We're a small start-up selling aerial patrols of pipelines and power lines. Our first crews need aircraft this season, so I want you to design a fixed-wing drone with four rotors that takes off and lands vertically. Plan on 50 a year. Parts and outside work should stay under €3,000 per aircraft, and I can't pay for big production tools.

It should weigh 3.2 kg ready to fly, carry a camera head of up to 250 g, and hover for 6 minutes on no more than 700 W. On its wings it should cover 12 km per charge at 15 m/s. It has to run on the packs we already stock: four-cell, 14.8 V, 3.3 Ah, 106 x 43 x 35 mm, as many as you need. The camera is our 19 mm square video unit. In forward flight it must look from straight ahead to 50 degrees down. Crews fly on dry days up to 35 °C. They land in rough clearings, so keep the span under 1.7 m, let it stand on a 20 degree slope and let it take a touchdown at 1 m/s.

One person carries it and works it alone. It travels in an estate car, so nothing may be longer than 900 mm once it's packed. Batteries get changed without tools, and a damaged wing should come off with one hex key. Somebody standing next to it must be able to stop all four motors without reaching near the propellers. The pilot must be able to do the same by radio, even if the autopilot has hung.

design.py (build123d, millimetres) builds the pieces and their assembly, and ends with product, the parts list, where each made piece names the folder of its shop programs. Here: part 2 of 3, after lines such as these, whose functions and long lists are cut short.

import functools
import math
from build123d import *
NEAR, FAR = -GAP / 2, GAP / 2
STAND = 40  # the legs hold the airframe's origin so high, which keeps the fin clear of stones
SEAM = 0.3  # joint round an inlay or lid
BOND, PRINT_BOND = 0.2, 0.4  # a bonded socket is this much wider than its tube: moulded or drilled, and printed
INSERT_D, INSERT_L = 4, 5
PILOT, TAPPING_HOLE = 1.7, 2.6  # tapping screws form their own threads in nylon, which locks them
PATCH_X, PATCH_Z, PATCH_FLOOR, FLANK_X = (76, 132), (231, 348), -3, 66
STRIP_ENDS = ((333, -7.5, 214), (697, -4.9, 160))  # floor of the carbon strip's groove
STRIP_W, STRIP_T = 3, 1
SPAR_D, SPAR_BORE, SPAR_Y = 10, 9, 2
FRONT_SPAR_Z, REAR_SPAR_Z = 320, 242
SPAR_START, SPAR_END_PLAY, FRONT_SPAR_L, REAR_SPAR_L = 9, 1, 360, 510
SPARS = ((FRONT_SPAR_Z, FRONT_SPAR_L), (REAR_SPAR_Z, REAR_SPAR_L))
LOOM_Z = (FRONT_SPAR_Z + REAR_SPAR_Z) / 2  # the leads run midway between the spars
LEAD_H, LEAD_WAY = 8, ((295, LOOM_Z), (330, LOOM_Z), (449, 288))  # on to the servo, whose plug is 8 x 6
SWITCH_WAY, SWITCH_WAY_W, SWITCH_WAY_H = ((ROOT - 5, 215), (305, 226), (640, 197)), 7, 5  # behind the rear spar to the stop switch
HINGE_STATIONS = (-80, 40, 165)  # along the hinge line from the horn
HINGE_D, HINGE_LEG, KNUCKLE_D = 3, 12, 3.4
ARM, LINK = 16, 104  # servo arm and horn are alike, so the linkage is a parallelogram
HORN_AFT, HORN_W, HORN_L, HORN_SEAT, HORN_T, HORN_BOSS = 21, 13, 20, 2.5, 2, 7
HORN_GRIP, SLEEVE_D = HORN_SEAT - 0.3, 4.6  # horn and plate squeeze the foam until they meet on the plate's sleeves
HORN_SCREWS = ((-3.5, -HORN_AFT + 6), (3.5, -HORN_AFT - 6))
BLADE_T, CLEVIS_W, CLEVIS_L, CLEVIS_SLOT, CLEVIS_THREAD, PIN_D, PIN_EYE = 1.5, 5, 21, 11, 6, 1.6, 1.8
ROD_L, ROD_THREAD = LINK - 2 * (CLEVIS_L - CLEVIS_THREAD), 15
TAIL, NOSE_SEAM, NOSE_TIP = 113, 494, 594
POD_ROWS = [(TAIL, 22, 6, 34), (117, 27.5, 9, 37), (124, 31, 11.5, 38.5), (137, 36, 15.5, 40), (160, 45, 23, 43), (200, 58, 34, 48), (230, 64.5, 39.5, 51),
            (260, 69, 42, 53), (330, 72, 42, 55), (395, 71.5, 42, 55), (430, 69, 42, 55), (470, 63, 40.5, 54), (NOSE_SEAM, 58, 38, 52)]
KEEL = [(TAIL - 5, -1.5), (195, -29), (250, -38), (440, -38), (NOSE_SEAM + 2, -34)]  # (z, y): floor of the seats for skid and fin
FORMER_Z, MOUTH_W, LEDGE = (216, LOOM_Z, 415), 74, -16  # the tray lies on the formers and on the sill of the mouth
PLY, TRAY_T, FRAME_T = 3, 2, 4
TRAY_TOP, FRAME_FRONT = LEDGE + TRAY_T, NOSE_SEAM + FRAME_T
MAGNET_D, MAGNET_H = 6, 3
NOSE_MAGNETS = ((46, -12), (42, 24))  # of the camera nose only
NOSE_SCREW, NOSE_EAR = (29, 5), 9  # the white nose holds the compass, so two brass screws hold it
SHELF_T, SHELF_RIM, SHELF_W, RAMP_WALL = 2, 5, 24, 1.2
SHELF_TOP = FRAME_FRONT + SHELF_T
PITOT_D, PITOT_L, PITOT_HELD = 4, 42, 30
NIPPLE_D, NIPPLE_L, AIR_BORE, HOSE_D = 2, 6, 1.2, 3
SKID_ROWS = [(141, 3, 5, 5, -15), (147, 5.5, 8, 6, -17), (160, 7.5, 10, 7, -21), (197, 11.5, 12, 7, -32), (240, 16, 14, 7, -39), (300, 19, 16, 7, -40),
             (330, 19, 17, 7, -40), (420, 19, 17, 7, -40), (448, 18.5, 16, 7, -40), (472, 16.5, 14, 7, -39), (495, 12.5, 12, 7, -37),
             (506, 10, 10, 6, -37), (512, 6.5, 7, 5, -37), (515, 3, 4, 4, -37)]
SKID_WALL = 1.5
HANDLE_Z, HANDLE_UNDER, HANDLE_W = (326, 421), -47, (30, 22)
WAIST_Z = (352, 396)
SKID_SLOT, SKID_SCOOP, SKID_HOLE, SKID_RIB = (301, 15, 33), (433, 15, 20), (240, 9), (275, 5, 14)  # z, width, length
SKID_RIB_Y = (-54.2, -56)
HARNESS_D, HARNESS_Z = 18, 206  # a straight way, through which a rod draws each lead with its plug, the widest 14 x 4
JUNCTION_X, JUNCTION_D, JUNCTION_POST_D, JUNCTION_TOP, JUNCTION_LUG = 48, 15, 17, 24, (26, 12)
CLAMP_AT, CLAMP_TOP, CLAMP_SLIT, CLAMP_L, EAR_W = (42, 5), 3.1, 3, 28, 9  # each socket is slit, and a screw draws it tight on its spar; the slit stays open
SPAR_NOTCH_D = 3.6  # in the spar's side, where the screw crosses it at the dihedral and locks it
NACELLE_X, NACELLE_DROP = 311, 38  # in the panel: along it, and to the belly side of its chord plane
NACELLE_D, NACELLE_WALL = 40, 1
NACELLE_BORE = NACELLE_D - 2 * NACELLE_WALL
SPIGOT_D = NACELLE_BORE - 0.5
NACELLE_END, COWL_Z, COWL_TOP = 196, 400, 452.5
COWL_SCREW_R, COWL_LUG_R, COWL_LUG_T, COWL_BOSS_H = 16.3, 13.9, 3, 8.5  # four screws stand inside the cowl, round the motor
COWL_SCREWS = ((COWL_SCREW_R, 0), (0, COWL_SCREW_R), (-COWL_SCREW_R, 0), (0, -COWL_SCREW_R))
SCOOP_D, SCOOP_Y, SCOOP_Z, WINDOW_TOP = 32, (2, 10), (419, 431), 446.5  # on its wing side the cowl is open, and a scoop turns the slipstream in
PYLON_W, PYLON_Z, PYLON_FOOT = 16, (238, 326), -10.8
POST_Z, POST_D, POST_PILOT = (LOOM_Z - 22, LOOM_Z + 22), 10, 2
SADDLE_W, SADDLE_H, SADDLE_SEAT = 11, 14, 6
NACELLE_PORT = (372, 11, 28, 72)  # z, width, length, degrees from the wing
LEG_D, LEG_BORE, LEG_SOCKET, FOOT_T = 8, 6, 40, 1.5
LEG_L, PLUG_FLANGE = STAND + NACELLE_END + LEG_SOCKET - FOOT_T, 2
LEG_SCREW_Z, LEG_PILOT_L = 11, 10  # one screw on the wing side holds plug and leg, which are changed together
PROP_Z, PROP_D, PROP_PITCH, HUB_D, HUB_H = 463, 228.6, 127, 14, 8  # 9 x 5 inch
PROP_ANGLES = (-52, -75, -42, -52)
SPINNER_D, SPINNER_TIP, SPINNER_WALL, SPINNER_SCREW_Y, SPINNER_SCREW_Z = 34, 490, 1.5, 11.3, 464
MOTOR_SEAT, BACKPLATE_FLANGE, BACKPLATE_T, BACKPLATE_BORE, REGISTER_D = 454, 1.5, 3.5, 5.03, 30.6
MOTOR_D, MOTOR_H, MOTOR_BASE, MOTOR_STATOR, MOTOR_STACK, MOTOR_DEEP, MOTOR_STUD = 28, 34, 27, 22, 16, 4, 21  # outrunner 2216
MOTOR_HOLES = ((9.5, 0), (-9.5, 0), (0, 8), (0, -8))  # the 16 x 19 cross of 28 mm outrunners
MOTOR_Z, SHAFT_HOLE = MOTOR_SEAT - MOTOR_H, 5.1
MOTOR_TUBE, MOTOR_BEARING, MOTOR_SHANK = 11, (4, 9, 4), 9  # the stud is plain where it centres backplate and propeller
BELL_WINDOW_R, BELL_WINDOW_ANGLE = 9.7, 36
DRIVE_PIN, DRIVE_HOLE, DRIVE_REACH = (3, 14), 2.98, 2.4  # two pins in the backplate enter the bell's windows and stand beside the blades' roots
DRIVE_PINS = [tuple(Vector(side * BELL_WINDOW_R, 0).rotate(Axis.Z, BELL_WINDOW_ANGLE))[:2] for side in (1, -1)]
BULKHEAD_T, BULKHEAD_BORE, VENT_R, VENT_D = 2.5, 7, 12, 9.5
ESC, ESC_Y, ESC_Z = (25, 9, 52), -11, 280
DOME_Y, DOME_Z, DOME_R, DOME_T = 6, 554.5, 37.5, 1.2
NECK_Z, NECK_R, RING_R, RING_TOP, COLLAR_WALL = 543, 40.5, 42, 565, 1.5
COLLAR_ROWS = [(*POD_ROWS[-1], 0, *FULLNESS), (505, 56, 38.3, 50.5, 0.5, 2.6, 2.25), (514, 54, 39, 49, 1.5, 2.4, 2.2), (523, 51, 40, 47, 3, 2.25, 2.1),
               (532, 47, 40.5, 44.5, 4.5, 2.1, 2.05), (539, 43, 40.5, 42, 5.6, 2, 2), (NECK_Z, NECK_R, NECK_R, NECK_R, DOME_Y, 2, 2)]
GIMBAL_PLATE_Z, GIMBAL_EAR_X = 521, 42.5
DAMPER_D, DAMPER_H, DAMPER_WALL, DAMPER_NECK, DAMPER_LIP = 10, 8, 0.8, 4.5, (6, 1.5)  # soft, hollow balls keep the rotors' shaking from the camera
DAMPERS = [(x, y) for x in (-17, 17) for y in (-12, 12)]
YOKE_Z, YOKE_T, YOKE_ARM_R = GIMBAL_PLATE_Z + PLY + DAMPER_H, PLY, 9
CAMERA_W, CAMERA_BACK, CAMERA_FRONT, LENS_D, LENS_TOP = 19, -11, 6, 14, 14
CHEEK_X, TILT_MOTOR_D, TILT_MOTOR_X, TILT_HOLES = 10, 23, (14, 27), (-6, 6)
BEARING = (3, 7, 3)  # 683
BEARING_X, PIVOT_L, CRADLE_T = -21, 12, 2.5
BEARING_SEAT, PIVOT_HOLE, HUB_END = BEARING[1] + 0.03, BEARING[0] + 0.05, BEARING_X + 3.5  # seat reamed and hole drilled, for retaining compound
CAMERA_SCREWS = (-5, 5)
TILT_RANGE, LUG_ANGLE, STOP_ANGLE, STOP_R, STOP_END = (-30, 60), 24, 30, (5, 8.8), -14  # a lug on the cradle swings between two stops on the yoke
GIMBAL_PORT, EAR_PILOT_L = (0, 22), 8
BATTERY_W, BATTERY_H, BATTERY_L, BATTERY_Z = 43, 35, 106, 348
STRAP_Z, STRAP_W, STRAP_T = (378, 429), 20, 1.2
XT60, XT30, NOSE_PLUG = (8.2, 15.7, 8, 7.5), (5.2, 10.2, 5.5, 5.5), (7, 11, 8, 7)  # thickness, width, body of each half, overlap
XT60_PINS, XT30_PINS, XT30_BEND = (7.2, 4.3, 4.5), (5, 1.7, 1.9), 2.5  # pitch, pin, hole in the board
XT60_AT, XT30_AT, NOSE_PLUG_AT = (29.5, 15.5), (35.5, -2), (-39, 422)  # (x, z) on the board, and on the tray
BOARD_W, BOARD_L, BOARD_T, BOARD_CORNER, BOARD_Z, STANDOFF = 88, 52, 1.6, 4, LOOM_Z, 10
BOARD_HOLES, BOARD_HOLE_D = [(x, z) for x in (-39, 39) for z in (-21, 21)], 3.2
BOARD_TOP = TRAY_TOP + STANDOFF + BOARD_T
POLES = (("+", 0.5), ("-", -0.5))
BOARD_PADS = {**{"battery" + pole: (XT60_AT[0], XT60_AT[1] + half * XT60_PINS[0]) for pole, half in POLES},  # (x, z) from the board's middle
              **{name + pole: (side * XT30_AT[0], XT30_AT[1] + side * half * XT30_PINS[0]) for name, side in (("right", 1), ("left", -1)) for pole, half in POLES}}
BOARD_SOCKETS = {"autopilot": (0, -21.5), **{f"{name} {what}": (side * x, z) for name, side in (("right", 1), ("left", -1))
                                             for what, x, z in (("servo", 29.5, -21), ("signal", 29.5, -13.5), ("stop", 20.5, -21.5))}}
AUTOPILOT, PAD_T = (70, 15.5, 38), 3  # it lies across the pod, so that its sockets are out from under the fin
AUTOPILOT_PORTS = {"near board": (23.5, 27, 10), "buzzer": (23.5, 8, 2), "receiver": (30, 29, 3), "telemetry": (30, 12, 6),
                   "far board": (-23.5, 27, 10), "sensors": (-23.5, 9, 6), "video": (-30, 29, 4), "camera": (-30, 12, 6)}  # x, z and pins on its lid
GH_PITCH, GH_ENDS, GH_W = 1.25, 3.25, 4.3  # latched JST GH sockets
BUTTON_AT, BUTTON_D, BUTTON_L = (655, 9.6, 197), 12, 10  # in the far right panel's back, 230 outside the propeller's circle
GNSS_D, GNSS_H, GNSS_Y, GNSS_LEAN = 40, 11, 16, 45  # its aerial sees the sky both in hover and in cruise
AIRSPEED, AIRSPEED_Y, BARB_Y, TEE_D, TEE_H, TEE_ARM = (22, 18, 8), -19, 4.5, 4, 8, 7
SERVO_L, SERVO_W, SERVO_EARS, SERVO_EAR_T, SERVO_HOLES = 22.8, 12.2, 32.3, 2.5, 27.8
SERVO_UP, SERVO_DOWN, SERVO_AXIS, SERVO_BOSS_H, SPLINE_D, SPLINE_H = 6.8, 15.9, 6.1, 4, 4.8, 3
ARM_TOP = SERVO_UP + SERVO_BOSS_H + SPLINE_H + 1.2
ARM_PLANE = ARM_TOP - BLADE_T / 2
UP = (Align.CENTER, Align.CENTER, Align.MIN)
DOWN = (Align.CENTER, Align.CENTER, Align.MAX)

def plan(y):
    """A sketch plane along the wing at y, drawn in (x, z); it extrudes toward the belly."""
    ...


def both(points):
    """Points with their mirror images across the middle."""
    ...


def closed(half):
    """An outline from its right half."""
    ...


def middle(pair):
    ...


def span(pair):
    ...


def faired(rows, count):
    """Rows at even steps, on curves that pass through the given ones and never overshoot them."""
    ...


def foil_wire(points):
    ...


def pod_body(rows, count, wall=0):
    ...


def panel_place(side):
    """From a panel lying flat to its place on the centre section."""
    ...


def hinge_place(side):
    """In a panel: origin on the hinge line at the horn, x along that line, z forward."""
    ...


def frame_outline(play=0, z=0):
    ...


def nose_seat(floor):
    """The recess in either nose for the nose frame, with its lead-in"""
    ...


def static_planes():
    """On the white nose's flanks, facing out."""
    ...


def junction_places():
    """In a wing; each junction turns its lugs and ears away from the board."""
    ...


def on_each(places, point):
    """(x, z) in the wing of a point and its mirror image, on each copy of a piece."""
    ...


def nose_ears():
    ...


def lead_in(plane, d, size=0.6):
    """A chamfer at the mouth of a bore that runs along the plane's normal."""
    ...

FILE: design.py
def gnss_place():
    """In the far wing: the middle of the ramp that the satellite receiver lies on."""
    return Pos(0, GNSS_Y, SHELF_TOP + (GNSS_D / 2 + 1) * math.sin(math.radians(GNSS_LEAN))) * Rot(-GNSS_LEAN, 0, 0)


def make_sensor_shelf():
    """Base of the white nose. Fingers reach the hoses through its two windows"""
    foot, crest = ((gnss_place() * Pos(0, end * (GNSS_D / 2 + 1), 0)).position for end in (1, -1))
    ears = nose_ears()
    with BuildPart() as shelf:
        with BuildSketch(Plane.XY.offset(FRAME_FRONT)):
            add(frame_outline())
            add(frame_outline(-SHELF_RIM), mode=Mode.SUBTRACT)
            Rectangle(SHELF_W, 100)
            add(frame_outline(), mode=Mode.INTERSECT)
        extrude(amount=SHELF_T)
        with BuildSketch(Plane.XY.offset(FRAME_FRONT)):
            add(ears)
            add(frame_outline(-3), mode=Mode.INTERSECT)
            with Locations(*both([NOSE_SCREW])):
                Circle(INSERT_D / 2, mode=Mode.SUBTRACT)
        extrude(amount=INSERT_L)
        with BuildSketch(Plane.YZ):
            Polygon((foot.Y, foot.Z), (crest.Y, crest.Z), (crest.Y, foot.Z), align=None)
            offset(amount=-RAMP_WALL, kind=Kind.INTERSECTION, mode=Mode.SUBTRACT)
        extrude(amount=SHELF_W / 2, both=True)
    return shelf.part


def make_nacelle_saddle():
    """A rib on both spars, whose two posts reach through the belly to the nacelle"""
    with BuildPart() as saddle:
        with BuildSketch(Plane.YZ):
            with Locations((SPAR_Y, LOOM_Z)):
                SlotCenterToCenter(FRONT_SPAR_Z - REAR_SPAR_Z, SADDLE_H, rotation=90)
                SlotOverall(28, LEAD_H, rotation=90, mode=Mode.SUBTRACT)  # the servo's lead passes here
            with Locations(*[(SPAR_Y, z) for z, _ in SPARS]):
                Circle((SPAR_D + PRINT_BOND) / 2, mode=Mode.SUBTRACT)
        extrude(amount=SADDLE_W / 2, both=True)
        with BuildSketch(plan(0)):
            with Locations((0, LOOM_Z)):
                SlotOverall(28, SADDLE_W - 4, rotation=90)
        extrude(amount=SADDLE_H, both=True, mode=Mode.SUBTRACT)
        with BuildSketch(plan(0)):
            with Locations(*[(0, z) for z in POST_Z]):
                Circle(POST_D / 2)
        extrude(amount=POST_PILOT - PYLON_FOOT)
        chamfer(saddle.edges().group_by(Axis.Y)[0], 0.5)
        top = SPAR_Y + SADDLE_H / 2
        with Locations(*[Plane((0, top, z), z_dir=(0, 1, 0)) for z in POST_Z]):
            CounterBoreHole(1.7, 3.2, top - SADDLE_SEAT)
        add([lead_in(Plane((side * SADDLE_W / 2, SPAR_Y, z), z_dir=(-side, 0, 0)), SPAR_D + PRINT_BOND, 0.4) for z, _ in SPARS for side in (1, -1)], mode=Mode.SUBTRACT)
    return saddle.part


def make_skid():
    with BuildPart() as rooms:
        add(pod_body([(z, half, high, root + 8, y) for z, half, high, root, y in SKID_ROWS[2:-2]], 24, SKID_WALL))
        with BuildSketch(Plane.XY.offset(middle(HANDLE_Z))):  # the handle is a box section, open at both ends for the powder
            Rectangle(60, 150)
            with Locations((0, HANDLE_UNDER - SKID_WALL)):
                RectangleRounded(HANDLE_W[1] - 2 * SKID_WALL, 15, SKID_WALL, align=(Align.CENTER, Align.MAX), mode=Mode.SUBTRACT)
        extrude(amount=span(HANDLE_Z) / 2 + SKID_WALL, both=True, mode=Mode.SUBTRACT)
    wide, slim = (w / 2 for w in HANDLE_W)
    with BuildPart() as skid:
        add(pod_body(SKID_ROWS, 44))
        with BuildSketch(Plane.YZ):  # its foot follows the keel, arches over the hand grip and clears the collar
            (z0, z1), tip = HANDLE_Z, -POD_ROWS[-1][2] - 0.8
            Polygon(*[(y, z) for z, y in KEEL[:3]], (KEEL[2][1], z0), (HANDLE_UNDER, z0), (HANDLE_UNDER, z1), (KEEL[3][1], z1), KEEL[3][::-1],
                    (keel_y(NOSE_SEAM - 1), NOSE_SEAM - 1), (tip, NOSE_SEAM - 1), (tip, 530), (20, 530), (20, KEEL[0][0]), align=None)
        extrude(amount=30, both=True, mode=Mode.SUBTRACT)
        with BuildSketch(plan(0)) as waist:
            for side in (1, -1):
                Polygon(*[(side * x, z) for x, z in ((30, z0), (wide + 1, z0), (wide, WAIST_Z[0] - 13), (slim, WAIST_Z[0]), (slim, WAIST_Z[1]),
                                                     (wide, WAIST_Z[1] + 8), (wide + 1, z1), (30, z1))], align=None)
            fillet(waist.vertices().filter_by_position(Axis.Y, z0 + 1, z1 - 1), 12)
        extrude(amount=70, mode=Mode.SUBTRACT)
        add(rooms.part, mode=Mode.SUBTRACT)
        with BuildSketch(plan(0)):
            z, width, length = SKID_SCOOP  # a U round a tongue
            with Locations((0, z + 2)):
                SlotOverall(length, width, rotation=90)
            with Locations((0, z + 11)):
                Ellipse(width / 2 - 3, 11, mode=Mode.SUBTRACT)
                Rectangle(2 * width, 10, align=(Align.CENTER, Align.MIN), mode=Mode.SUBTRACT)
            with Locations((0, SKID_SLOT[0])):
                RectangleRounded(*SKID_SLOT[1:], 6)
            with Locations((0, SKID_HOLE[0])):
                Circle(SKID_HOLE[1] / 2)
        extrude(amount=70, mode=Mode.SUBTRACT)
        with BuildSketch(plan(SKID_RIB_Y[0])):  # a short rib behind the slot
            z, width, length = SKID_RIB
            with Locations((0, z)):
                SlotOverall(length, width, rotation=90)
        extrude(amount=-span(SKID_RIB_Y), taper=30)
    return skid.part


def keel_y(z):
    (z0, y0), (z1, y1) = next(pair for pair in zip(KEEL, KEEL[1:]) if z <= pair[1][0])
    return y0 + (y1 - y0) * (z - z0) / (z1 - z0)


# ======== Nacelles; the axis is z, and the wing lies toward +y

def make_nacelle_tube():
    r, bore, neck = NACELLE_D / 2, NACELLE_BORE / 2, SPIGOT_D / 2 - NACELLE_WALL
    low, top, foot = NACELLE_END + PLUG_FLANGE, MOTOR_Z - BULKHEAD_T, NACELLE_DROP + PYLON_FOOT
    with BuildPart() as tube:
        with BuildSketch(plan(foot)):  # pylon
            with Locations((0, middle(PYLON_Z))):
                SlotOverall(span(PYLON_Z), PYLON_W, rotation=90)
        extrude(amount=foot - 15)
        Cylinder(bore + 0.5, 2 * top, mode=Mode.SUBTRACT)
        with BuildSketch(Plane.XZ):
            Polygon((bore + 0.4, low), (r, low), (r, COWL_Z), (SPIGOT_D / 2, COWL_Z), (SPIGOT_D / 2, top - 0.5), (SPIGOT_D / 2 - 0.5, top), (neck, top),
                    (neck, COWL_Z - 2), (bore, COWL_Z - 5), (bore, low + 0.5), align=None)
        revolve(axis=Axis.Z)
        with Locations(*[(x, ESC_Y - 6.8, ESC_Z) for x in (-8, 8)]):  # the speed controller slides down two rails to their stops
            Box(1.6, 6.8, ESC[2], align=(Align.CENTER, Align.MIN, Align.MIN))
            Box(1.6, 6.8 + ESC[1] - 2, 3, align=(Align.CENTER, Align.MIN, Align.MAX))
        with Locations(*[(x, ESC_Y + ESC[1] + 1, ESC_Z + ESC[2] / 2) for x in (4 - bore, bore - 4)]):  # and under two keepers
            Box(8.8, NACELLE_WALL, 20)
        with BuildSketch(Plane.XY.offset(top)):  # bosses for the cowl's screws
            with PolarLocations(COWL_LUG_R, 4):
                Rectangle(neck + 0.4 - COWL_LUG_R, 5, align=(Align.MIN, Align.CENTER))
            with Locations(*COWL_SCREWS):
                Circle(PILOT / 2, mode=Mode.SUBTRACT)
        extrude(amount=-COWL_BOSS_H)
        with Locations(*[Plane((0, foot, z), z_dir=(0, 1, 0)) for z in POST_Z]):
            CounterBoreHole(INSERT_D / 2, POST_D / 2 + 0.25, POST_PILOT, 11)
        with BuildSketch(plan(foot)):
            with Locations((0, LOOM_Z)):
                RectangleRounded(PYLON_W - 4, span(POST_Z) - POST_D - 5, 3)
            for z in (middle((PYLON_Z[0] + 2, POST_Z[0] - POST_D / 2 - 2)), middle((PYLON_Z[1] - 2, POST_Z[1] + POST_D / 2 + 2))):
                with Locations((0, z)):
                    Circle(PYLON_W / 2 - 2.5)
        extrude(amount=foot - r - 0.5, mode=Mode.SUBTRACT)
        z, width, length, angle = NACELLE_PORT  # the leads leave by the inner port, and cooling air by the outer one
        for side in (1, -1):
            with BuildSketch(Plane((0, 0, z), x_dir=(0, 0, 1), z_dir=Vector(0, 1, 0).rotate(Axis.Z, side * angle))):
                SlotOverall(length, width)
            extrude(amount=r + 1, mode=Mode.SUBTRACT)
        with Locations(Plane((0, r, NACELLE_END + LEG_SCREW_Z), z_dir=(0, 1, 0))):
            Hole(TAPPING_HOLE / 2, 2 * NACELLE_WALL)
    return tube.part


def scoop_body(wall):
    with BuildPart() as scoop:
        with BuildSketch(Plane.XY.offset(SCOOP_Z[0])):
            with Locations((0, SCOOP_Y[0])):
                Circle(SCOOP_D / 2 - wall)
        slant = Vector(0, span(SCOOP_Y), span(SCOOP_Z))
        extrude(amount=slant.length, dir=slant.normalized())
    return scoop.part


def make_motor_cowl():
    r, bore, low = NACELLE_D / 2, NACELLE_BORE / 2, COWL_Z + SEAM
    with BuildPart() as cowl:
        add(scoop_body(0))
        Cylinder(bore + 0.5, 2 * COWL_TOP, mode=Mode.SUBTRACT)
        with BuildSketch(Plane.XZ):
            Polygon((bore + 0.3, low), (r, low), (r, COWL_TOP - 0.4), (r - 0.4, COWL_TOP), (bore, COWL_TOP), (bore, low + 0.5), align=None)
        revolve(axis=Axis.Z)
        add(scoop_body(1.2 * NACELLE_WALL), mode=Mode.SUBTRACT)
        with BuildSketch(plan(2 * r)):
            with Locations((0, SCOOP_Z[1] - 1)):
                RectangleRounded(SCOOP_D + 1, WINDOW_TOP - SCOOP_Z[1] + 1, 1, align=(Align.CENTER, Align.MIN))
        extrude(amount=2 * r, mode=Mode.SUBTRACT)
        with BuildSketch(Plane.XY.offset(MOTOR_Z)):  # the screws clamp these lugs and the bulkhead to the tube
            with PolarLocations(COWL_LUG_R, 4):
                Rectangle(bore + 0.4 - COWL_LUG_R, 6, align=(Align.MIN, Align.CENTER))
            with Locations(*COWL_SCREWS):
                Circle(TAPPING_HOLE / 2, mode=Mode.SUBTRACT)
        extrude(amount=COWL_LUG_T)
    return cowl.part


def make_motor_bulkhead():
    with BuildPart() as bulkhead:
        with BuildSketch():
            Circle(SPIGOT_D / 2)
            Circle(BULKHEAD_BORE / 2, mode=Mode.SUBTRACT)
            with Locations(*MOTOR_HOLES):
                Circle(1.7, mode=Mode.SUBTRACT)
            with PolarLocations(VENT_R, 4, 45):
                Circle(VENT_D / 2, mode=Mode.SUBTRACT)
            with PolarLocations(SPIGOT_D / 2, 4):  # notches for the cowl's screws
                SlotCenterToCenter(SPIGOT_D - 2 * COWL_SCREW_R, TAPPING_HOLE, mode=Mode.SUBTRACT)
        extrude(amount=BULKHEAD_T)
    return bulkhead.part


def make_rear_plug():
    """z = 0 is the nacelle's end."""
    r, spigot, socket = NACELLE_D / 2, (NACELLE_BORE - PRINT_BOND) / 2, (LEG_D + PRINT_BOND) / 2
    with BuildPart() as plug:
        with BuildSketch(Plane.XZ):
            Polygon((socket + 0.5, 0), (r - 0.8, 0), (r, 0.8), (r, PLUG_FLANGE), (spigot, PLUG_FLANGE), (spigot, 19.5), (spigot - 0.5, 20), (spigot - NACELLE_WALL, 20),
                    (spigot - NACELLE_WALL, PLUG_FLANGE), (socket + 1.5, PLUG_FLANGE), (socket + 1.5, LEG_SOCKET + 3), (1.5, LEG_SOCKET + 3), (1.5, LEG_SOCKET),
                    (socket, LEG_SOCKET), (socket, 0.5), align=None)
        revolve(axis=Axis.Z)
        for angle in (0, 90, 180, 270):  # webs
            with BuildSketch(Plane.XZ.rotated((0, 0, angle))):
                Polygon((socket + 1, 1), (spigot - 1, 1), (spigot - 1, 18), (socket + 1, LEG_SOCKET - 4), align=None)
            extrude(amount=0.6, both=True)
        with BuildSketch(plan(spigot - 0.3)):  # boss for its screw
            with Locations((0, LEG_SCREW_Z)):
                Circle(2.5)
        extrude(amount=LEG_PILOT_L + 1.5)
        with Locations(Plane((0, spigot, LEG_SCREW_Z), z_dir=(0, 1, 0))):
            Hole(PILOT / 2, LEG_PILOT_L)
        with BuildSketch():  # cooling air leaves here
            with PolarLocations(VENT_R, 4, 45):
                Circle(VENT_D / 2)
        extrude(amount=PLUG_FLANGE, mode=Mode.SUBTRACT)
    return plug.part


def make_spinner_backplate():
    """z = 0 is the motor's propeller seat."""
    top = PROP_Z - HUB_H / 2 - MOTOR_SEAT
    with BuildPart() as plate:
        with BuildSketch(Plane.XZ):
            Polygon((0, 0), (SPINNER_D / 2, 0), (SPINNER_D / 2, BACKPLATE_FLANGE), (REGISTER_D / 2, BACKPLATE_FLANGE), (REGISTER_D / 2, BACKPLATE_T - 0.4),
                    (REGISTER_D / 2 - 0.4, BACKPLATE_T), (HUB_D / 2, BACKPLATE_T), (HUB_D / 2, top), (0, top), align=None)
        revolve(axis=Axis.Z)
        Hole(BACKPLATE_BORE / 2)  # reamed to slip over the plain shank of the motor's M5 stud
        with Locations((0, SPINNER_SCREW_Y), (0, -SPINNER_SCREW_Y)):
            Hole(1.25)  # M2.5
        with Locations(*DRIVE_PINS):
            Hole(DRIVE_HOLE / 2)
    return plate.part


def spinner_body(wall):
    r, base, tip = SPINNER_D / 2 - wall, MOTOR_SEAT + BACKPLATE_FLANGE + SEAM, SPINNER_TIP - wall
    with BuildPart() as cone:
        with BuildSketch(Plane.XZ):
            with BuildLine():
                Bezier((r, base), (r, base + 0.55 * (tip - base)), (0.42 * r, tip), (0, tip))
                Polyline((0, tip), (0, base), (r, base))
            make_face()
        revolve(axis=Axis.Z)
    return cone.part


def make_spinner():
    screws = [(0, side * SPINNER_SCREW_Y) for side in (1, -1)]
    with BuildPart() as room:
        add(spinner_body(SPINNER_WALL))
        with Locations(*[(x, y, MOTOR_SEAT + BACKPLATE_T) for x, y in screws]):
            Box(7.4, 7.4, 30, align=UP, mode=Mode.SUBTRACT)  # the bosses bear on the backplate, and the rim stands clear
    with BuildPart() as spinner:
        add(spinner_body(0))
        add(room.part, mode=Mode.SUBTRACT)
        with BuildSketch(Plane.YZ):  # the blades pass here
            with Locations((0, MOTOR_SEAT + 4)):
                RectangleRounded(13, 2 * (PROP_Z + 5 - MOTOR_SEAT - 4), 3)
        extrude(amount=SPINNER_D, both=True, mode=Mode.SUBTRACT)
        with Locations(*[(x, y, SPINNER_TIP) for x, y in screws]):
            CounterBoreHole(1.45, 2.5, SPINNER_TIP - SPINNER_SCREW_Z)
    return spinner.part


# ======== Elevon linkage; origin on the hinge line, z forward

def make_elevon_horn():
    base = HORN_GRIP + HORN_T
    with BuildPart() as horn:
        with BuildSketch(plan(base)):
            with Locations((0, -HORN_AFT)):
                RectangleRounded(HORN_W, HORN_L, 3)
        extrude(amount=HORN_T)
        with BuildSketch(plan(HORN_GRIP + HORN_BOSS)):
            with Locations(*HORN_SCREWS):
                Circle(2.5)
        extrude(amount=HORN_BOSS)
        with BuildSketch(Plane.YZ):
            front = HORN_L / 2 - HORN_AFT
            Polygon((base - 1, front - HORN_L + 2), (base - 1, front - 1), (base + 3, front - 1), (ARM - 2.2, 1.3), (ARM + 2.3, -1), align=None)
            with Locations((ARM, 0)):
                Circle(2.6)
                Circle(PIN_EYE / 2, mode=Mode.SUBTRACT)
        extrude(amount=BLADE_T / 2, both=True)
        with Locations(*[Plane((x, HORN_GRIP, z), z_dir=(0, -1, 0)) for x, z in HORN_SCREWS]):
            Hole(PILOT / 2)
    return horn.part


def make_horn_plate():
    with BuildPart() as plate:
        with BuildSketch(plan(-HORN_GRIP)):
            with Locations((0, -HORN_AFT)):
                RectangleRounded(HORN_W, HORN_L, 3)
        extrude(amount=HORN_T)
        with BuildSketch(plan(HORN_GRIP)):  # sleeves
            with Locations(*HORN_SCREWS):
                Circle(SLEEVE_D / 2)
        extrude(amount=2 * HORN_GRIP)
        with Locations(*[Plane((x, HORN_GRIP, z), z_dir=(0, 1, 0)) for x, z in HORN_SCREWS]):
            Hole(TAPPING_HOLE / 2)
    return plate.part


# ======== Camera nose

def make_nose_collar():
    base = FRAME_FRONT + COLLAR_WALL
    axis = Axis((0, DOME_Y, 0), (0, 0, 1))
    with BuildPart() as room:
        add(pod_body(COLLAR_ROWS, 8, COLLAR_WALL))
        split(bisect_by=Plane.XY.offset(base))
        with Locations(*[(x, DOME_Y, GIMBAL_PLATE_Z + PLY) for x, _ in both([(GIMBAL_EAR_X + 4, 0)])]):
            Box(15.6, 8, 30, align=UP, mode=Mode.SUBTRACT)  # bosses for the gimbal plate
        with Locations(*[(x + math.copysign(4, x), y, base) for x, y in both(NOSE_MAGNETS)]):
            Box(17, 9, 2 * MAGNET_H, mode=Mode.SUBTRACT)  # and for the magnets
    seat, wide, low = DOME_R + 0.05, DOME_R + 0.7, DOME_Z + 6
    lip, waist = (math.sqrt(seat ** 2 - (z - DOME_Z) ** 2) for z in (RING_TOP, low))
    with BuildPart() as collar:
        add(pod_body(COLLAR_ROWS, 8))
        add([room.part, nose_seat(FRAME_FRONT)], mode=Mode.SUBTRACT)
        with Locations(*[(x, y, FRAME_FRONT) for x, y in both(NOSE_MAGNETS)]):
            Hole((MAGNET_D + PRINT_BOND) / 2, MAGNET_H)
        with BuildSketch(Plane.XY.offset(NOSE_SEAM)):  # dome and gimbal go in from below
            with Locations((0, DOME_Y)):
                Circle(wide)
                SlotCenterToCenter(2 * GIMBAL_EAR_X, 11)
        extrude(amount=base + 0.5 - NOSE_SEAM, mode=Mode.SUBTRACT)
        with BuildSketch(Plane.XZ.offset(-DOME_Y)):  # the ring: its lip traps the dome, and the gap under it takes the silicone
            with BuildLine():
                ThreePointArc((NECK_R + 0.5, NECK_Z), (RING_R, DOME_Z - 3), (lip + 2, RING_TOP))
                Line((lip + 2, RING_TOP), (lip, RING_TOP))
                RadiusArc((lip, RING_TOP), (waist, low), seat)
                Polyline((waist, low), (wide, DOME_Z + 1), (wide, NECK_Z), (NECK_R + 0.5, NECK_Z))
            make_face()
        revolve(axis=axis)
        with Locations(*[Plane((x, DOME_Y, GIMBAL_PLATE_Z + PLY), z_dir=(0, 0, -1)) for x in (-GIMBAL_EAR_X, GIMBAL_EAR_X)]):
            Hole(PILOT / 2, EAR_PILOT_L)
    return collar.part


def make_dome():
    with BuildPart() as dome:
        Sphere(DOME_R, arc_size1=0, align=UP)
        Sphere(DOME_R - DOME_T, arc_size1=0, align=UP, mode=Mode.SUBTRACT)
    return dome.part


def sector(radii, start, end):
    """(y, z) round a tooth about the tilt axis, between two angles from straight aft."""
    return [(r * math.sin(math.radians(a)), -r * math.cos(math.radians(a))) for r, a in zip((*radii, *radii[::-1]), (start, start, end, end))]


def make_gimbal_yoke():
    """Origin on the tilt axis"""
    floor = YOKE_Z - DOME_Z
    arms = ((BEARING_X - BEARING[2], BEARING[2] + 2.5), (TILT_MOTOR_X[1], 3))  # where each begins, and how thick it is
    with BuildPart() as yoke:
        with BuildSketch(Plane.XY.offset(floor)):
            with Locations((middle((arms[0][0], sum(arms[1]))), 0)):
                RectangleRounded(sum(arms[1]) - arms[0][0], 32, 4)
            RectangleRounded(22, 18, 4, mode=Mode.SUBTRACT)
            with Locations(*DAMPERS):
                Circle(DAMPER_NECK / 2, mode=Mode.SUBTRACT)
        extrude(amount=YOKE_T)
        for x, thick in arms:
            with BuildSketch(Plane.YZ.offset(x)):
                Circle(YOKE_ARM_R)
                Rectangle(2 * YOKE_ARM_R, -floor, align=(Align.CENTER, Align.MAX))
            extrude(amount=thick)
        with BuildSketch(Plane.YZ.offset(sum(arms[0]))):  # end stops
            for start in (TILT_RANGE[0] - LUG_ANGLE / 2 - STOP_ANGLE, TILT_RANGE[1] + LUG_ANGLE / 2):
                Polygon(*sector(STOP_R, start, start + STOP_ANGLE), align=None)
        extrude(amount=STOP_END - sum(arms[0]))
        with Locations(Plane((arms[0][0], 0, 0), z_dir=(-1, 0, 0))):
            CounterBoreHole(3, BEARING_SEAT / 2, BEARING[2], 8)
        add(lead_in(Plane((arms[0][0], 0, 0), z_dir=(1, 0, 0)), BEARING_SEAT, 0.3), mode=Mode.SUBTRACT)
        with Locations(*[Plane((sum(arms[1]), y, 0), z_dir=(1, 0, 0)) for y in TILT_HOLES]):
            Hole(1.2, 5)
    return yoke.part


def make_camera_cradle():
    """Origin on the tilt axis"""
    floor = CAMERA_BACK - CRADLE_T
    with BuildPart() as cradle:
        with Locations((0, 0, floor)):
            Box(2 * CHEEK_X, CAMERA_W, CRADLE_T, align=UP)
            with Locations(*[(x, 0) for x in CAMERA_SCREWS]):
                Hole(1.2)
        for x, thick, r in ((CHEEK_X, TILT_MOTOR_X[0] - CHEEK_X, CAMERA_W / 2), (-CHEEK_X, -3, 3.6)):
            with BuildSketch(Plane.YZ.offset(x)):
                Circle(r)
                Rectangle(2 * r, -floor, align=(Align.CENTER, Align.MAX))
            extrude(amount=thick)
        with BuildSketch(Plane.YZ.offset(-CHEEK_X)):  # hub of the pivot pin, with the lug that meets the stops
            Circle(3.4)
            Polygon(*sector((3, STOP_R[1]), -LUG_ANGLE / 2, LUG_ANGLE / 2), align=None)
        extrude(amount=HUB_END + CHEEK_X)
        with Locations(Plane((BEARING_X, 0, 0), z_dir=(-1, 0, 0))):
            Hole(PIVOT_HOLE / 2, 12)
        with Locations(*[Plane((CHEEK_X, y, 0), z_dir=(-1, 0, 0)) for y in TILT_HOLES]):
            CounterBoreHole(1.2, 2.1, 2.2, 5)
    return cradle.part


# ======== Bought parts

def make_tube(d, bore, length):
    with BuildPart() as tube:
        with BuildSketch():
            Circle(d / 2)
            Circle(bore / 2, mode=Mode.SUBTRACT)
        extrude(amount=length)
    return tube.part


def make_wing_spar(length):
    """z = 0 is its inner end; the clamp's screw crosses the notch"""
    with BuildPart() as spar:
        add(make_tube(SPAR_D, SPAR_BORE, length))
        with Locations((CLAMP_AT[1], 0, CLAMP_AT[0] - SPAR_START)):
            Cylinder(SPAR_NOTCH_D / 2, 2 * SPAR_D, rotation=(90, 0, 0), mode=Mode.SUBTRACT)
    return spar.part


def make_carbon_strip():
    with BuildPart() as strip:
        Box(math.dist(*STRIP_ENDS), STRIP_W, STRIP_T, align=UP)
    return strip.part


def make_leg_cap():
    with BuildPart() as cap:
        Cylinder(LEG_D / 2 + 0.6, 8, align=UP)
        fillet(cap.edges().group_by(Axis.Z)[0], 1)
        with Locations((0, 0, 8)):
            Hole(LEG_D / 2, 8 - FOOT_T)
    return cap.part


def make_screw(d, length, head, high, crown=0.0, socket=None, point=0.0):
    """crown: a rounded head; socket: across flats, or a cross recess if None; point: a tapping screw's cone."""
    tip = (0.1 * d, point) if point else (0.38 * d, 0.12 * d)
    with BuildPart() as screw:
        with BuildSketch(Plane.XZ):
            with BuildLine():
                Polyline((0, high), (0, -length), (tip[0], -length), (d / 2, tip[1] - length), (d / 2, 0), (head / 2, 0), (head / 2, high - crown))
                if crown:
                    RadiusArc((head / 2, high - crown), (0.22 * head, high), -0.6 * head)
                Line((0.22 * head if crown else head / 2, high), (0, high))
            make_face()
        revolve(axis=Axis.Z)
        with BuildSketch(Plane.XY.offset(high)):
            if socket:
                RegularPolygon(socket / 2, 6, major_radius=False)
            else:
                Rectangle(0.55 * head, 0.13 * head)
                Rectangle(0.13 * head, 0.55 * head)
        extrude(amount=-0.55 * high, mode=Mode.SUBTRACT)
    return screw.part


def make_pin(d, length):
    with BuildPart() as pin:
        Cylinder(d / 2, length, align=UP)
        chamfer(pin.edges().filter_by(GeomType.CIRCLE), 0.1 * min(d, 2))
    return pin.part


def make_clevis():
    """Its cheeks spring apart under a thumbnail, to be hooked on or turned for trim. Origin on its pin; the rod screws in along z"""
    with BuildPart() as clevis:
        with BuildSketch(Plane.YZ):
            Circle(CLEVIS_W / 2)
            Rectangle(CLEVIS_W, CLEVIS_L, align=(Align.CENTER, Align.MIN))
        extrude(amount=CLEVIS_W / 2, both=True)
        chamfer(clevis.edges().group_by(Axis.Z)[-1], 0.6)
        Box(BLADE_T + 0.5, 2 * CLEVIS_W, 2 * CLEVIS_SLOT, mode=Mode.SUBTRACT)
        with Locations((0, 0, CLEVIS_L)):
            Hole(1, CLEVIS_L - CLEVIS_SLOT - 0.5)
        Cylinder(PIN_D / 2, CLEVIS_W, rotation=(0, 90, 0))
    return clevis.part


def make_pushrod():
    with BuildPart() as rod:
        Cylinder(1, ROD_L, align=DOWN)
    return rod.part


def make_insert():
    with BuildPart() as insert:
        Cylinder(INSERT_D / 2, INSERT_L, align=DOWN)
        Hole(1.5)
    return insert.part


def make_lock_nut():
    with BuildPart() as nut:
        with BuildSketch():
            RegularPolygon(4, 6, major_radius=False)
        extrude(amount=4.7)
        Cylinder(3.6, 6.2, align=UP)
        Hole(2.5)
    return nut.part


def make_rod_nut():
    with BuildPart() as nut:
        with BuildSketch():
            RegularPolygon(2, 6, major_radius=False)
            Circle(1, mode=Mode.SUBTRACT)
        extrude(amount=1.6)
    return nut.part


def make_standoff():
    with BuildPart() as standoff:
        with BuildSketch():
            RegularPolygon(2.75, 6, major_radius=False, rotation=30)
            Circle(1.5, mode=Mode.SUBTRACT)
        extrude(amount=STANDOFF)
    return standoff.part


def make_bearing_outer_ring():
    """With its balls and shields."""
    with BuildPart() as ring:
        with BuildSketch(Plane.XZ):
            r, high = BEARING[1] / 2, BEARING[2]
            Polygon((2.9, 0), (r, 0), (r, high), (2.9, high), (2.9, high - 0.3), (2.2, high - 0.3), (2.2, 0.3), (2.9, 0.3), align=None)
        revolve(axis=Axis.Z)
    return ring.part


def make_motor_base():
    with BuildPart() as base:
        with BuildSketch():
            Circle(MOTOR_BASE / 2)
            with PolarLocations(MOTOR_BASE / 2 - 1, 4, 45):
                Circle(5.5, mode=Mode.SUBTRACT)  # open between the four arms
        extrude(amount=MOTOR_DEEP)
        Cylinder(MOTOR_TUBE / 2, MOTOR_H - 3, align=UP)  # bearing tube that carries the stator
        with Locations(*MOTOR_HOLES):
            Hole(1.5)
        for z, way in ((0, -1), (MOTOR_H - 3, 1)):
            with Locations(Plane((0, 0, z), z_dir=(0, 0, way))):
                CounterBoreHole(3.5, MOTOR_BEARING[1] / 2, MOTOR_BEARING[2])
    return base.part

def make_motor_windings():
    """Twelve coils on a laminated stator."""
    with BuildPart() as stator:
        with Locations((0, 0, MOTOR_H / 2 + 0.7)):
            Cylinder(MOTOR_STATOR / 2, MOTOR_STACK)
            Cylinder(MOTOR_STATOR / 2 - 1, MOTOR_H - 3.4 - MOTOR_DEEP)
            Hole(MOTOR_TUBE / 2)
            with PolarLocations(MOTOR_STATOR * 0.42, 12):
                Box(MOTOR_STATOR * 0.3, 1.1, MOTOR_H, mode=Mode.SUBTRACT)
    return stator.part


def make_motor_bell():
    """Steel ring with fourteen magnets, spoked front and shaft."""
    ring, magnets = MOTOR_D / 2 - 1.2, MOTOR_STATOR / 2 + 0.3
    with BuildPart() as bell:
        with BuildSketch(Plane.XY.offset(MOTOR_DEEP + 0.5)):
            Circle(MOTOR_D / 2)
            Circle(ring, mode=Mode.SUBTRACT)
        extrude(amount=MOTOR_H - MOTOR_DEEP - 1.5)
        with Locations((0, 0, MOTOR_H / 2 + 0.7)):
            with PolarLocations(magnets + 0.85, 14):
                Box(1.7, 4, MOTOR_STACK + 1)
        with BuildSketch(Plane.XY.offset(MOTOR_H - 2.5)):
            Circle(MOTOR_D / 2)
            with PolarLocations(BELL_WINDOW_R, 6, BELL_WINDOW_ANGLE):
                RectangleRounded(4.4, 5.5, 1.2, mode=Mode.SUBTRACT)  # air windows
        extrude(amount=1.5)
        with Locations((0, 0, MOTOR_H)):
            Cylinder(HUB_D / 2, 2.5, align=DOWN)
            Cylinder(MOTOR_BEARING[0] / 2 - 0.02, MOTOR_H - 0.2, align=DOWN)
            Cylinder(2.5, MOTOR_STUD, align=UP)
            with PolarLocations(HUB_D / 2 - 1.5, 16):
                Box(3.2, 0.5, 0.3, align=DOWN, mode=Mode.SUBTRACT)  # knurl
        chamfer(bell.edges().group_by(Axis.Z)[-1], 0.5)
    return bell.part


def blade_section(radius, chord, hand):
    """A blade's section, set at the propeller's pitch."""
    angle = min(math.atan(PROP_PITCH / (2 * math.pi * radius)), math.radians(33))
    thick = max(0.7, 5.5 - radius / 5, 0.1 * chord)
    along = Vector(0, hand * math.cos(angle), math.sin(angle))
    plane = Plane((radius, 0, 0), x_dir=along, z_dir=(1, 0, 0))
    return foil_wire([plane.from_local_coords((chord / 2 * math.cos(a), thick / 2 * math.sin(a))) for a in map(math.radians, range(-165, 166, 30))])


def make_propeller(hand):
    """hand 1 lifts when it turns anticlockwise, seen from above."""
    chords = [(4, 9), (16, 13), (30, 19), (48, 23), (70, 21), (92, 15), (107, 8.5), (PROP_D / 2, 2.5)]
    blade = Solid.make_loft([blade_section(radius, chord, hand) for radius, chord in faired(chords, 12)])
    with BuildPart() as propeller:
        Cylinder(HUB_D / 2, HUB_H)
        with PolarLocations(0, 2):
            add(blade)
        Hole(SHAFT_HOLE / 2)  # for the motor's M5 shaft
    return propeller.part


def make_servo_case():
    mid = SERVO_AXIS - SERVO_L / 2
    with BuildPart() as case:
        with Locations((mid, 0, -SERVO_DOWN)):
            Box(SERVO_L, SERVO_W, SERVO_UP + SERVO_DOWN, align=UP)
        fillet(case.edges().filter_by(Axis.Z), 0.6)
        with BuildSketch():
            with Locations((mid, 0)):
                RectangleRounded(SERVO_EARS, SERVO_W, 1)
                with GridLocations(SERVO_HOLES, 0, 2, 1):
                    Circle(1, mode=Mode.SUBTRACT)
        extrude(amount=SERVO_EAR_T)
        with BuildSketch(Plane.XY.offset(SERVO_UP)):  # gear covers
            Circle(5.8)
            with Locations((-6.6, 0)):
                Circle(2.8)
        extrude(amount=SERVO_BOSS_H)
        with Locations((0, 0, SERVO_UP + SERVO_BOSS_H)):
            Hole(SPLINE_D / 2 + 0.1, 2)
    return case.part


def make_servo_output():
    with BuildPart() as output:
        with Locations((0, 0, SERVO_UP + SERVO_BOSS_H + SPLINE_H)):
            Cylinder(SPLINE_D / 2, SPLINE_H + 2, align=DOWN)
            with PolarLocations(SPLINE_D / 2, 21):
                Box(0.5, 0.3, SPLINE_H - 0.4, align=DOWN, mode=Mode.SUBTRACT)
    return output.part


def make_servo_arm():
    low = SERVO_UP + SERVO_BOSS_H + 0.5
    with BuildPart() as arm:
        with BuildSketch(Plane.XY.offset(ARM_TOP)):
            Polygon(*closed([(2.8, 0), (1.9, ARM)]), align=None)
            with Locations((0, ARM)):
                Circle(1.9)
            with Locations((0, ARM), (0, ARM - 4), (0, ARM - 8)):
                Circle(PIN_EYE / 2, mode=Mode.SUBTRACT)
        extrude(amount=-BLADE_T)
        with Locations((0, 0, low)):
            Cylinder(SPLINE_D / 2 + 1.2, ARM_TOP - low, align=UP)
            Cylinder(SPLINE_D / 2, SPLINE_H - 0.5, align=UP, mode=Mode.SUBTRACT)
        with Locations((0, 0, ARM_TOP)):
            Cylinder(1.8, 1, align=UP)  # its screw
    return arm.part


def make_hinge_fork():
    """The half of a pinned nylon hinge that goes forward into the panel; its pin is the x axis."""
    with BuildPart() as fork:
        Cylinder(KNUCKLE_D / 2, KNUCKLE_D, rotation=(0, 90, 0))
        Cylinder(HINGE_D / 2, HINGE_LEG, align=UP)
        Box(1.4, 5, KNUCKLE_D + 1, mode=Mode.SUBTRACT)
        Cylinder(0.5, 2, rotation=(0, 90, 0))
    return fork.part


def make_hinge_blade():
    with BuildPart() as blade:
        with BuildSketch(Plane.YZ):
            Circle(KNUCKLE_D / 2)
            Rectangle(2.4, 3, align=(Align.CENTER, Align.MAX))
            Circle(0.55, mode=Mode.SUBTRACT)
        extrude(amount=0.6, both=True)
        with Locations((0, 0, -HINGE_LEG)):
            Cylinder(HINGE_D / 2, HINGE_LEG - KNUCKLE_D / 2 - 0.6, align=UP)
    return blade.part


def make_tilt_stator():
    with BuildPart() as stator:
        Cylinder(TILT_MOTOR_D / 2, 4.5, align=UP)
        Cylinder(9, 9, align=UP)
        with Locations(*[(0, y, 0) for y in TILT_HOLES]):
            Cylinder(1, 4, align=UP, mode=Mode.SUBTRACT)
    return stator.part


def make_tilt_rotor():
    with BuildPart() as rotor:
        with Locations((0, 0, 4.8)):
            Cylinder(TILT_MOTOR_D / 2, span(TILT_MOTOR_X) - 4.8, align=UP)
            Cylinder(9.1, 4.3, align=UP, mode=Mode.SUBTRACT)
        with Locations(*[(0, y, span(TILT_MOTOR_X)) for y in TILT_HOLES]):
            Hole(1, 3.7)
    return rotor.part


def make_camera():
    with BuildPart() as camera:
        with Locations((0, 0, CAMERA_BACK)):
            Box(CAMERA_W, CAMERA_W, CAMERA_FRONT - CAMERA_BACK, align=UP)
        fillet(camera.edges().filter_by(Axis.Z), 2)
        Cylinder(LENS_D / 2 - 1, CAMERA_FRONT + 3, align=UP)
        with Locations((0, 0, LENS_TOP)):
            Cylinder(LENS_D / 2, 5, align=DOWN)
            Hole(LENS_D / 2 - 2, 0.8)
        with Locations(*[(x, 0, CAMERA_BACK) for x in CAMERA_SCREWS]):
            Cylinder(1, 4, align=UP, mode=Mode.SUBTRACT)
    return camera.part


def make_damper():
    """Origin in the ball's middle; its tapered lips button into gimbal plate and yoke."""
    neck, lip, seat = DAMPER_NECK / 2, DAMPER_LIP[0] / 2, DAMPER_H / 2
    bore, end = neck - DAMPER_WALL, seat + PLY + DAMPER_LIP[1]
    stem = [(neck, seat + PLY), (lip, seat + PLY), (middle((bore, neck)), end), (0, end)]
    with BuildPart() as damper:
        with BuildSketch(Plane.XZ):
            Circle(DAMPER_D / 2)
            Rectangle(DAMPER_D, DAMPER_H, align=(Align.MIN, Align.CENTER), mode=Mode.INTERSECT)
            Polygon(*stem, *[(r, -z) for r, z in reversed(stem)], align=None)
            Circle(DAMPER_D / 2 - DAMPER_WALL, mode=Mode.SUBTRACT)
            Rectangle(2 * bore, 2 * end, mode=Mode.SUBTRACT)
        revolve(axis=Axis.Z)
    return damper.part


def make_case(size, edge=1.5):
    """A cased or shrink-wrapped unit, standing on z = 0."""
    with BuildPart() as case:
        Box(*size, align=UP)
        fillet(case.edges(), edge)
    return case.part


def make_autopilot():
    with BuildPart() as autopilot:
        add(make_case(AUTOPILOT, 2))
        with BuildSketch(plan(AUTOPILOT[1] / 2)):  # its sockets
            for x, z, pins in AUTOPILOT_PORTS.values():
                with Locations((x, z)):
                    Rectangle(GH_W, pins * GH_PITCH + GH_ENDS)
        extrude(amount=1, mode=Mode.SUBTRACT)
    return autopilot.part


def make_airspeed_sensor():
    with BuildPart() as sensor:
        add(make_case(AIRSPEED, 1))
        with Locations(*[(0, y, AIRSPEED[2] + NIPPLE_L) for y in (BARB_Y, -BARB_Y)]):  # nipples for total and for static pressure
            Cylinder(NIPPLE_D / 2, NIPPLE_L, align=DOWN)
            Hole(AIR_BORE / 2, NIPPLE_L)
    return sensor.part


def make_air_port(length):
    """A tube with a nipple for the hose; z = 0 is its mouth."""
    with BuildPart() as port:
        Cylinder(PITOT_D / 2, length - NIPPLE_L, align=DOWN)
        Cylinder(NIPPLE_D / 2, length, align=DOWN)
        Hole(AIR_BORE / 2)
    return port.part


def make_static_tee():
    """Its socket is pushed over the sensor's nipple; z = 0 is the axis of its arms."""
    with BuildPart() as tee:
        with Locations((0, 0, TEE_D / 2)):
            Cylinder(TEE_D / 2, TEE_H + TEE_D / 2, align=DOWN)
        Cylinder(NIPPLE_D / 2, 2 * TEE_ARM, rotation=(0, 90, 0))
        Cylinder(AIR_BORE / 2, 2 * TEE_ARM, rotation=(0, 90, 0), mode=Mode.SUBTRACT)
        Cylinder(NIPPLE_D / 2 - 0.04, TEE_H, align=DOWN, mode=Mode.SUBTRACT)
    return tee.part


def make_button():
    """z = 0 is the underside of its rim."""
    with BuildPart() as button:
        Cylinder(BUTTON_D / 2, BUTTON_L, align=DOWN)
        Cylinder(BUTTON_D / 2 + 1, 1.5, align=UP)
        Cylinder(4.5, 4, align=UP)
        fillet(button.edges().group_by(Axis.Z)[-1], 0.8)
    return button.part


def keyed_outline(thick, wide):
    with BuildSketch() as outline:
        Rectangle(thick, wide)
        chamfer(outline.vertices().group_by(Axis.Y)[-1], thick / 3.5)
    return outline.sketch


def make_connector(size, shrouded, pins=None):
    """One half of a keyed connector, its back on z = 0; pins reach down through a board."""
    thick, wide, body, overlap = size
    with BuildPart() as half:
        extrude(keyed_outline(thick, wide), amount=body + overlap * shrouded)
        if shrouded:
            extrude(Plane.XY.offset(body) * keyed_outline(thick - 1.6, wide - 1.6), amount=overlap, mode=Mode.SUBTRACT)
        else:
            extrude(Plane.XY.offset(body) * keyed_outline(thick - 1.55, wide - 1.55), amount=overlap - 0.5)
        if pins:
            with GridLocations(0, pins[0], 1, 2):
                Cylinder(pins[1] / 2, BOARD_T + 1, align=DOWN)
    return half.part


def make_angled_socket():
    """An XT30 that lies on the board; its pins bend down toward -x."""
    pitch, pin, _ = XT30_PINS
    with BuildPart() as socket:
        add(make_connector(XT30, False))
        with Locations(*[(0, half * pitch, -XT30_BEND) for _, half in POLES]):
            Cylinder(pin / 2 + 0.5, 2 * XT30_BEND)
            Cylinder(pin / 2, XT30[0] / 2 + BOARD_T + 1, rotation=(0, 90, 0), align=DOWN)
    return socket.part


def mated(size):
    """How long a connector is with both halves together."""
    return 2 * size[2] + size[3]


def make_battery_strap():
    """Drawn closed round battery and tray."""
    width, high = BATTERY_W, BATTERY_H + TRAY_T
    with BuildPart() as strap:
        with BuildSketch():
            with Locations((0, LEDGE + high / 2)):
                RectangleRounded(width + 2 * STRAP_T, high + 2 * STRAP_T, STRAP_T)
                Rectangle(width, high, mode=Mode.SUBTRACT)
        extrude(amount=STRAP_W / 2, both=True)
    return strap.part


# ======== Places. Wing 1 is the near one; stations 1 to 4 are near left, near right, far left and far right.

TO_BACK, TO_BELLY, OVER = Rot(-90, 0, 0), Rot(90, 0, 0), Rot(180, 0, 0)  # turn a piece's z to +y, -y and -z
WINGS = [Pos(0, NEAR, STAND), Pos(0, FAR, STAND)]
STATIONS = [(wing, side) for wing in WINGS for side in (-1, 1)]
PANELS = [wing * panel_place(side) for wing, side in STATIONS]
SIDES = [side for _, side in STATIONS]
HINGES = [panel * hinge_place(side) for panel, side in zip(PANELS, SIDES)]
NACELLES = [panel * Pos(side * NACELLE_X, -NACELLE_DROP, 0) for panel, side in zip(PANELS, SIDES)]
MOTORS = [nacelle * Pos(0, 0, MOTOR_Z) for nacelle in NACELLES]
ROTORS = [Pos(nacelle.position) * Rot(0, 0, angle) for nacelle, angle in zip(NACELLES, PROP_ANGLES)]
SERVOS = [hinge * Plane((-side * ARM_PLANE, SERVO_W / 2, LINK), x_dir=(0, 0, 1), z_dir=(side, 0, 0)).location for hinge, side in zip(HINGES, SIDES)]
SERVO_ARMS = [servo * Rot(0, 0, 90 + 90 * side) for servo, side in zip(SERVOS, SIDES)]
RODS = [hinge * Pos(0, ARM, 0) * Rot(-math.degrees(math.asin(SERVO_W / 2 / math.hypot(LINK, SERVO_W / 2))), 0, 0) for hinge in HINGES]
CLEVISES = [rod * end for rod in RODS for end in (Pos(), Pos(0, 0, math.hypot(LINK, SERVO_W / 2)) * OVER)]
KNUCKLES = [hinge * Pos(side * x, 0, 0) for hinge, side in zip(HINGES, SIDES) for x in HINGE_STATIONS]
LUGS = [wing * Pos(x, 0, z) for wing in WINGS for x, z in on_each(junction_places(), JUNCTION_LUG)]
CLAMPS = [wing * Pos(x, 0, z) for wing in WINGS for x, z in on_each(junction_places(), CLAMP_AT)]
STANDOFFS = [wing * Pos(x, 0, BOARD_Z + z) for wing in WINGS for x, z in BOARD_HOLES]
GIMBAL = WINGS[0] * Pos(0, DOME_Y, 0)
PIVOT = GIMBAL * Pos(0, 0, DOME_Z)
TILT_MOTOR = PIVOT * Pos(TILT_MOTOR_X[1], 0, 0) * Rot(0, -90, 0)
PIVOT_END = PIVOT * Pos(BEARING_X - BEARING[2], 0, 0) * Rot(0, 90, 0)
XT60S = [wing * Pos(XT60_AT[0], BOARD_TOP, BOARD_Z + XT60_AT[1]) * TO_BACK for wing in WINGS]
XT30S = [wing * Plane((side * (XT30_AT[0] + XT30_BEND), BOARD_TOP + XT30[0] / 2, BOARD_Z + XT30_AT[1]), x_dir=(0, 1, 0), z_dir=(side, 0, 0)).location for wing, side in STATIONS]
NOSE_PLUGS = [wing * Pos(NOSE_PLUG_AT[0], TRAY_TOP + NOSE_PLUG[1] / 2, NOSE_PLUG_AT[1]) for wing in WINGS]
AUTOPILOT_Z, AUTOPILOT_LID = HARNESS_Z - AUTOPILOT[2] / 2, TRAY_TOP + PAD_T + AUTOPILOT[1]
BUTTON, GNSS, SENSOR = PANELS[3] * Pos(*BUTTON_AT) * TO_BACK, WINGS[1] * gnss_place(), WINGS[1] * Pos(0, AIRSPEED_Y, SHELF_TOP)
TEE, STATIC_PORTS = SENSOR * Pos(0, -BARB_Y, AIRSPEED[2] + TEE_H), [WINGS[1] * plane.location for plane in static_planes()]


def at(place, x=0, y=0, z=0):
    return (place * Pos(x, y, z)).position


def way(place, x=0, y=0, z=0):
    return list(at(place, x, y, z) - place.position)


# ======== Silicone leads
# Each ends in a plug; the motors' bullets and the keyed, latched JST plugs are not drawn

def lead(d, colour, corners, end_body="frame"):
    """A lead along straight runs between corners, each of which is rounded to 3.5 diameters or what the runs allow."""
    runs = [(b - a).normalized() for a, b in zip(corners, corners[1:])]
    lengths = [(b - a).length for a, b in zip(corners, corners[1:])]
    wants = [0, *(max(3.5 * d, 6) * math.tan(math.radians(u.get_angle(v)) / 2) for u, v in zip(runs, runs[1:])), 0]
    through = [(corners[0], runs[0])]
    for k in range(1, len(corners) - 1):
        cut = wants[k] * min(1, lengths[k - 1] / (wants[k - 1] + wants[k]), lengths[k] / (wants[k] + wants[k + 1]))
        through += [(corners[k] - runs[k - 1] * cut, runs[k - 1]), (corners[k] + runs[k] * cut, runs[k])]
    through.append((corners[-1], runs[-1]))
    through = [p for p, q in zip(through, through[1:]) if (q[0] - p[0]).length > 1] + through[-1:]
    bodies = ["frame"] * (len(through) - 1) + [end_body]
    return {"d": d, "finish": f"{colour} plastic", "through": [[body, [round(v, 2) for v in p], [round(v, 3) for v in u]] for body, (p, u) in zip(bodies, through)]}


def on_board(wing, place, y, plug=0):
    """From the height y straight down to a socket of the power board, or to the back of a plug that stands so high on it."""
    return [at(wing, place[0], y, BOARD_Z + place[1]), at(wing, place[0], BOARD_TOP + plug, BOARD_Z + place[1])]


def on_autopilot(port, y):
    x, z, _ = AUTOPILOT_PORTS[port]
    return [at(WINGS[0], x, y, AUTOPILOT_Z + z), at(WINGS[0], x, AUTOPILOT_LID - 1, AUTOPILOT_Z + z)]


def cores(d, colours, corners, end_body="frame"):
    """A lead of several cores that lie side by side; a data lead is drawn as its supply pair only"""
    leads = []
    for k, colour in enumerate(colours):
        step = Vector(1, 1, 1) * (0.75 * d * (k - (len(colours) - 1) / 2))
        moved = [corner + step for corner in corners]
        for end, before in ((0, 1), (-1, -2)):
            run = (corners[end] - corners[before]).normalized()
            moved[end] -= run * step.dot(run)
        leads.append(lead(d, colour, moved, end_body))
    return leads


PAIR, SERVO_CORES = ("red", "black"), ("brown", "red", "orange")


def station_leads(k):
    (wing, side), panel, nacelle, hinge = STATIONS[k], PANELS[k], NACELLES[k], HINGES[k]
    name, top, esc_y = "right" if side > 0 else "left", ESC_Z + ESC[2], ESC_Y + ESC[1] / 2

    def to_plug(half):
        y, z = BOARD_TOP + XT30[0] / 2, BOARD_Z + XT30_AT[1] + half * XT30_PINS[0]
        back = XT30_AT[0] + XT30_BEND + mated(XT30)
        return [at(wing, side * x, y, z + slack) for x, slack in ((middle(PATCH_X), 22), (back + 18, 0), (back, 0))]

    def to_socket(what):
        x, z = BOARD_SOCKETS[f"{name} {what}"]
        return [*(at(wing, x + side * out, y, BOARD_Z + z) for out, y in ((60, 6), (22, 6), (12, 12))), *on_board(wing, (x, z), 12)]

    def from_controller(x, apex, out_y, in_x, y, dz):
        loop = [(x, esc_y, top), (x, esc_y, apex), (25, out_y, apex), (25, out_y, 345), (in_x, 19, 322), (in_x, 19, LOOM_Z + dz), (in_x, NACELLE_DROP + y, LOOM_Z + dz)]
        return [at(nacelle, -side * x, y, z) for x, y, z in loop] + [at(panel, side * PATCH_X[1], y, LOOM_Z + dz)]

    def phase(x, vent):
        vx, vy = ((VENT_R - 2.5) * f(math.radians(vent)) for f in (math.cos, math.sin))
        return [at(nacelle, side * x, esc_y, top), at(nacelle, side * x, esc_y, top + 14), at(nacelle, side * vx, vy, COWL_Z - 5), at(nacelle, side * vx, vy, MOTOR_Z + MOTOR_DEEP + 0.4)]

    exit_x, exit_z = -side * (ARM_PLANE + SERVO_DOWN - 4), LINK + SERVO_AXIS
    servo = [at(hinge, exit_x, SERVO_W / 2, exit_z), at(hinge, exit_x, SERVO_W / 2, exit_z + 6), at(panel, side * LEAD_WAY[1][0], 3.5, LOOM_Z - 1),
             at(panel, side * (NACELLE_X - 7), 3.5, LOOM_Z - 1), at(panel, side * (NACELLE_X - 22), 6, LOOM_Z - 1), at(panel, side * (PATCH_X[1] + 5), 6, LOOM_Z - 1)]
    return [lead(3, "blue", from_controller(0.5, 380, 7, 12.7, 2.5, 1.7) + to_plug(0.5)),
            lead(3, "blue", from_controller(4, 374, 10, 15.8, 2.5, -1.7) + to_plug(-0.5)),
            lead(1.4, "blue", from_controller(8, 366, 7, 18.2, 5.5, 3.5) + to_socket("signal")),
            *cores(1.2, SERVO_CORES, servo + to_socket("servo")),
            *(lead(3, "black", phase(x, vent)) for x, vent in ((3.5, 225), (7, 315), (10.5, 45)))]


def battery_leads(wing):
    """They leave the pack's aft end, far from the compass, and pass over the front spar to the board."""
    return [lead(4, colour, [at(wing, x, 13, BATTERY_Z), at(wing, x, 13, BATTERY_Z - out), at(wing, XT60_AT[0], high, BATTERY_Z - out - 16),
                             *on_board(wing, BOARD_PADS["battery" + pole], high, mated(XT60))])
            for pole, colour, x, out, high in (("+", "red", 17, 11, 35), ("-", "black", 11, 9, 41))]


def nose_plug(k, way_z, x=0, y=0):
    """From the back of the nose's plug (1) or socket (-1), 10 straight on."""
    return [at(NOSE_PLUGS[k], x, y, mated(NOSE_PLUG) * (way_z > 0) + way_z * run) for run in (0, 10)]


def along_wall(wing, side, y):
    """Aft past both junctions, outside their clamp screws."""
    return [at(wing, side * JUNCTION_X, y, z) for z in (FRONT_SPAR_Z + 20, REAR_SPAR_Z - 14)]


def harness_leads():
    """From the far pod through the fin: the board's lead, the white nose's lead and the stop line."""
    near, far = WINGS

    def through_fin(x, dz, far_y, near_y):
        return [at(far, x, far_y, HARNESS_Z + dz), at(near, x, near_y, HARNESS_Z + dz)]

    def from_board(wing, socket, x, y):
        return [*on_board(wing, BOARD_SOCKETS[socket], y)[::-1], at(wing, x, y, REAR_SPAR_Z + 8), at(wing, x, y, REAR_SPAR_Z - 10)]

    return [lead(3, "grey", from_board(near, "autopilot", 14, 20) + on_autopilot("near board", 20)),
            lead(3, "grey", from_board(far, "autopilot", -14, 20) + through_fin(2, 0, 20, 26) + on_autopilot("far board", 26)),
            *cores(1.2, PAIR, [*nose_plug(1, -1), *along_wall(far, -1, 17), *through_fin(-1, -5, 17, 20), *on_autopilot("sensors", 20)]),
            *cores(1, PAIR, from_board(far, "left stop", -20, 13) + through_fin(-3, 4.5, 13, 14) + from_board(near, "left stop", -18, 14)[::-1]),
            *cores(1, PAIR, [*from_board(far, "right stop", 20, 13), at(far, 34, 1, SWITCH_WAY[0][1]),
                             *(at(PANELS[3], x, 1.8, z) for x, z in SWITCH_WAY), at(PANELS[3], BUTTON_AT[0] - BUTTON_D / 2, 1.8, BUTTON_AT[2])])]
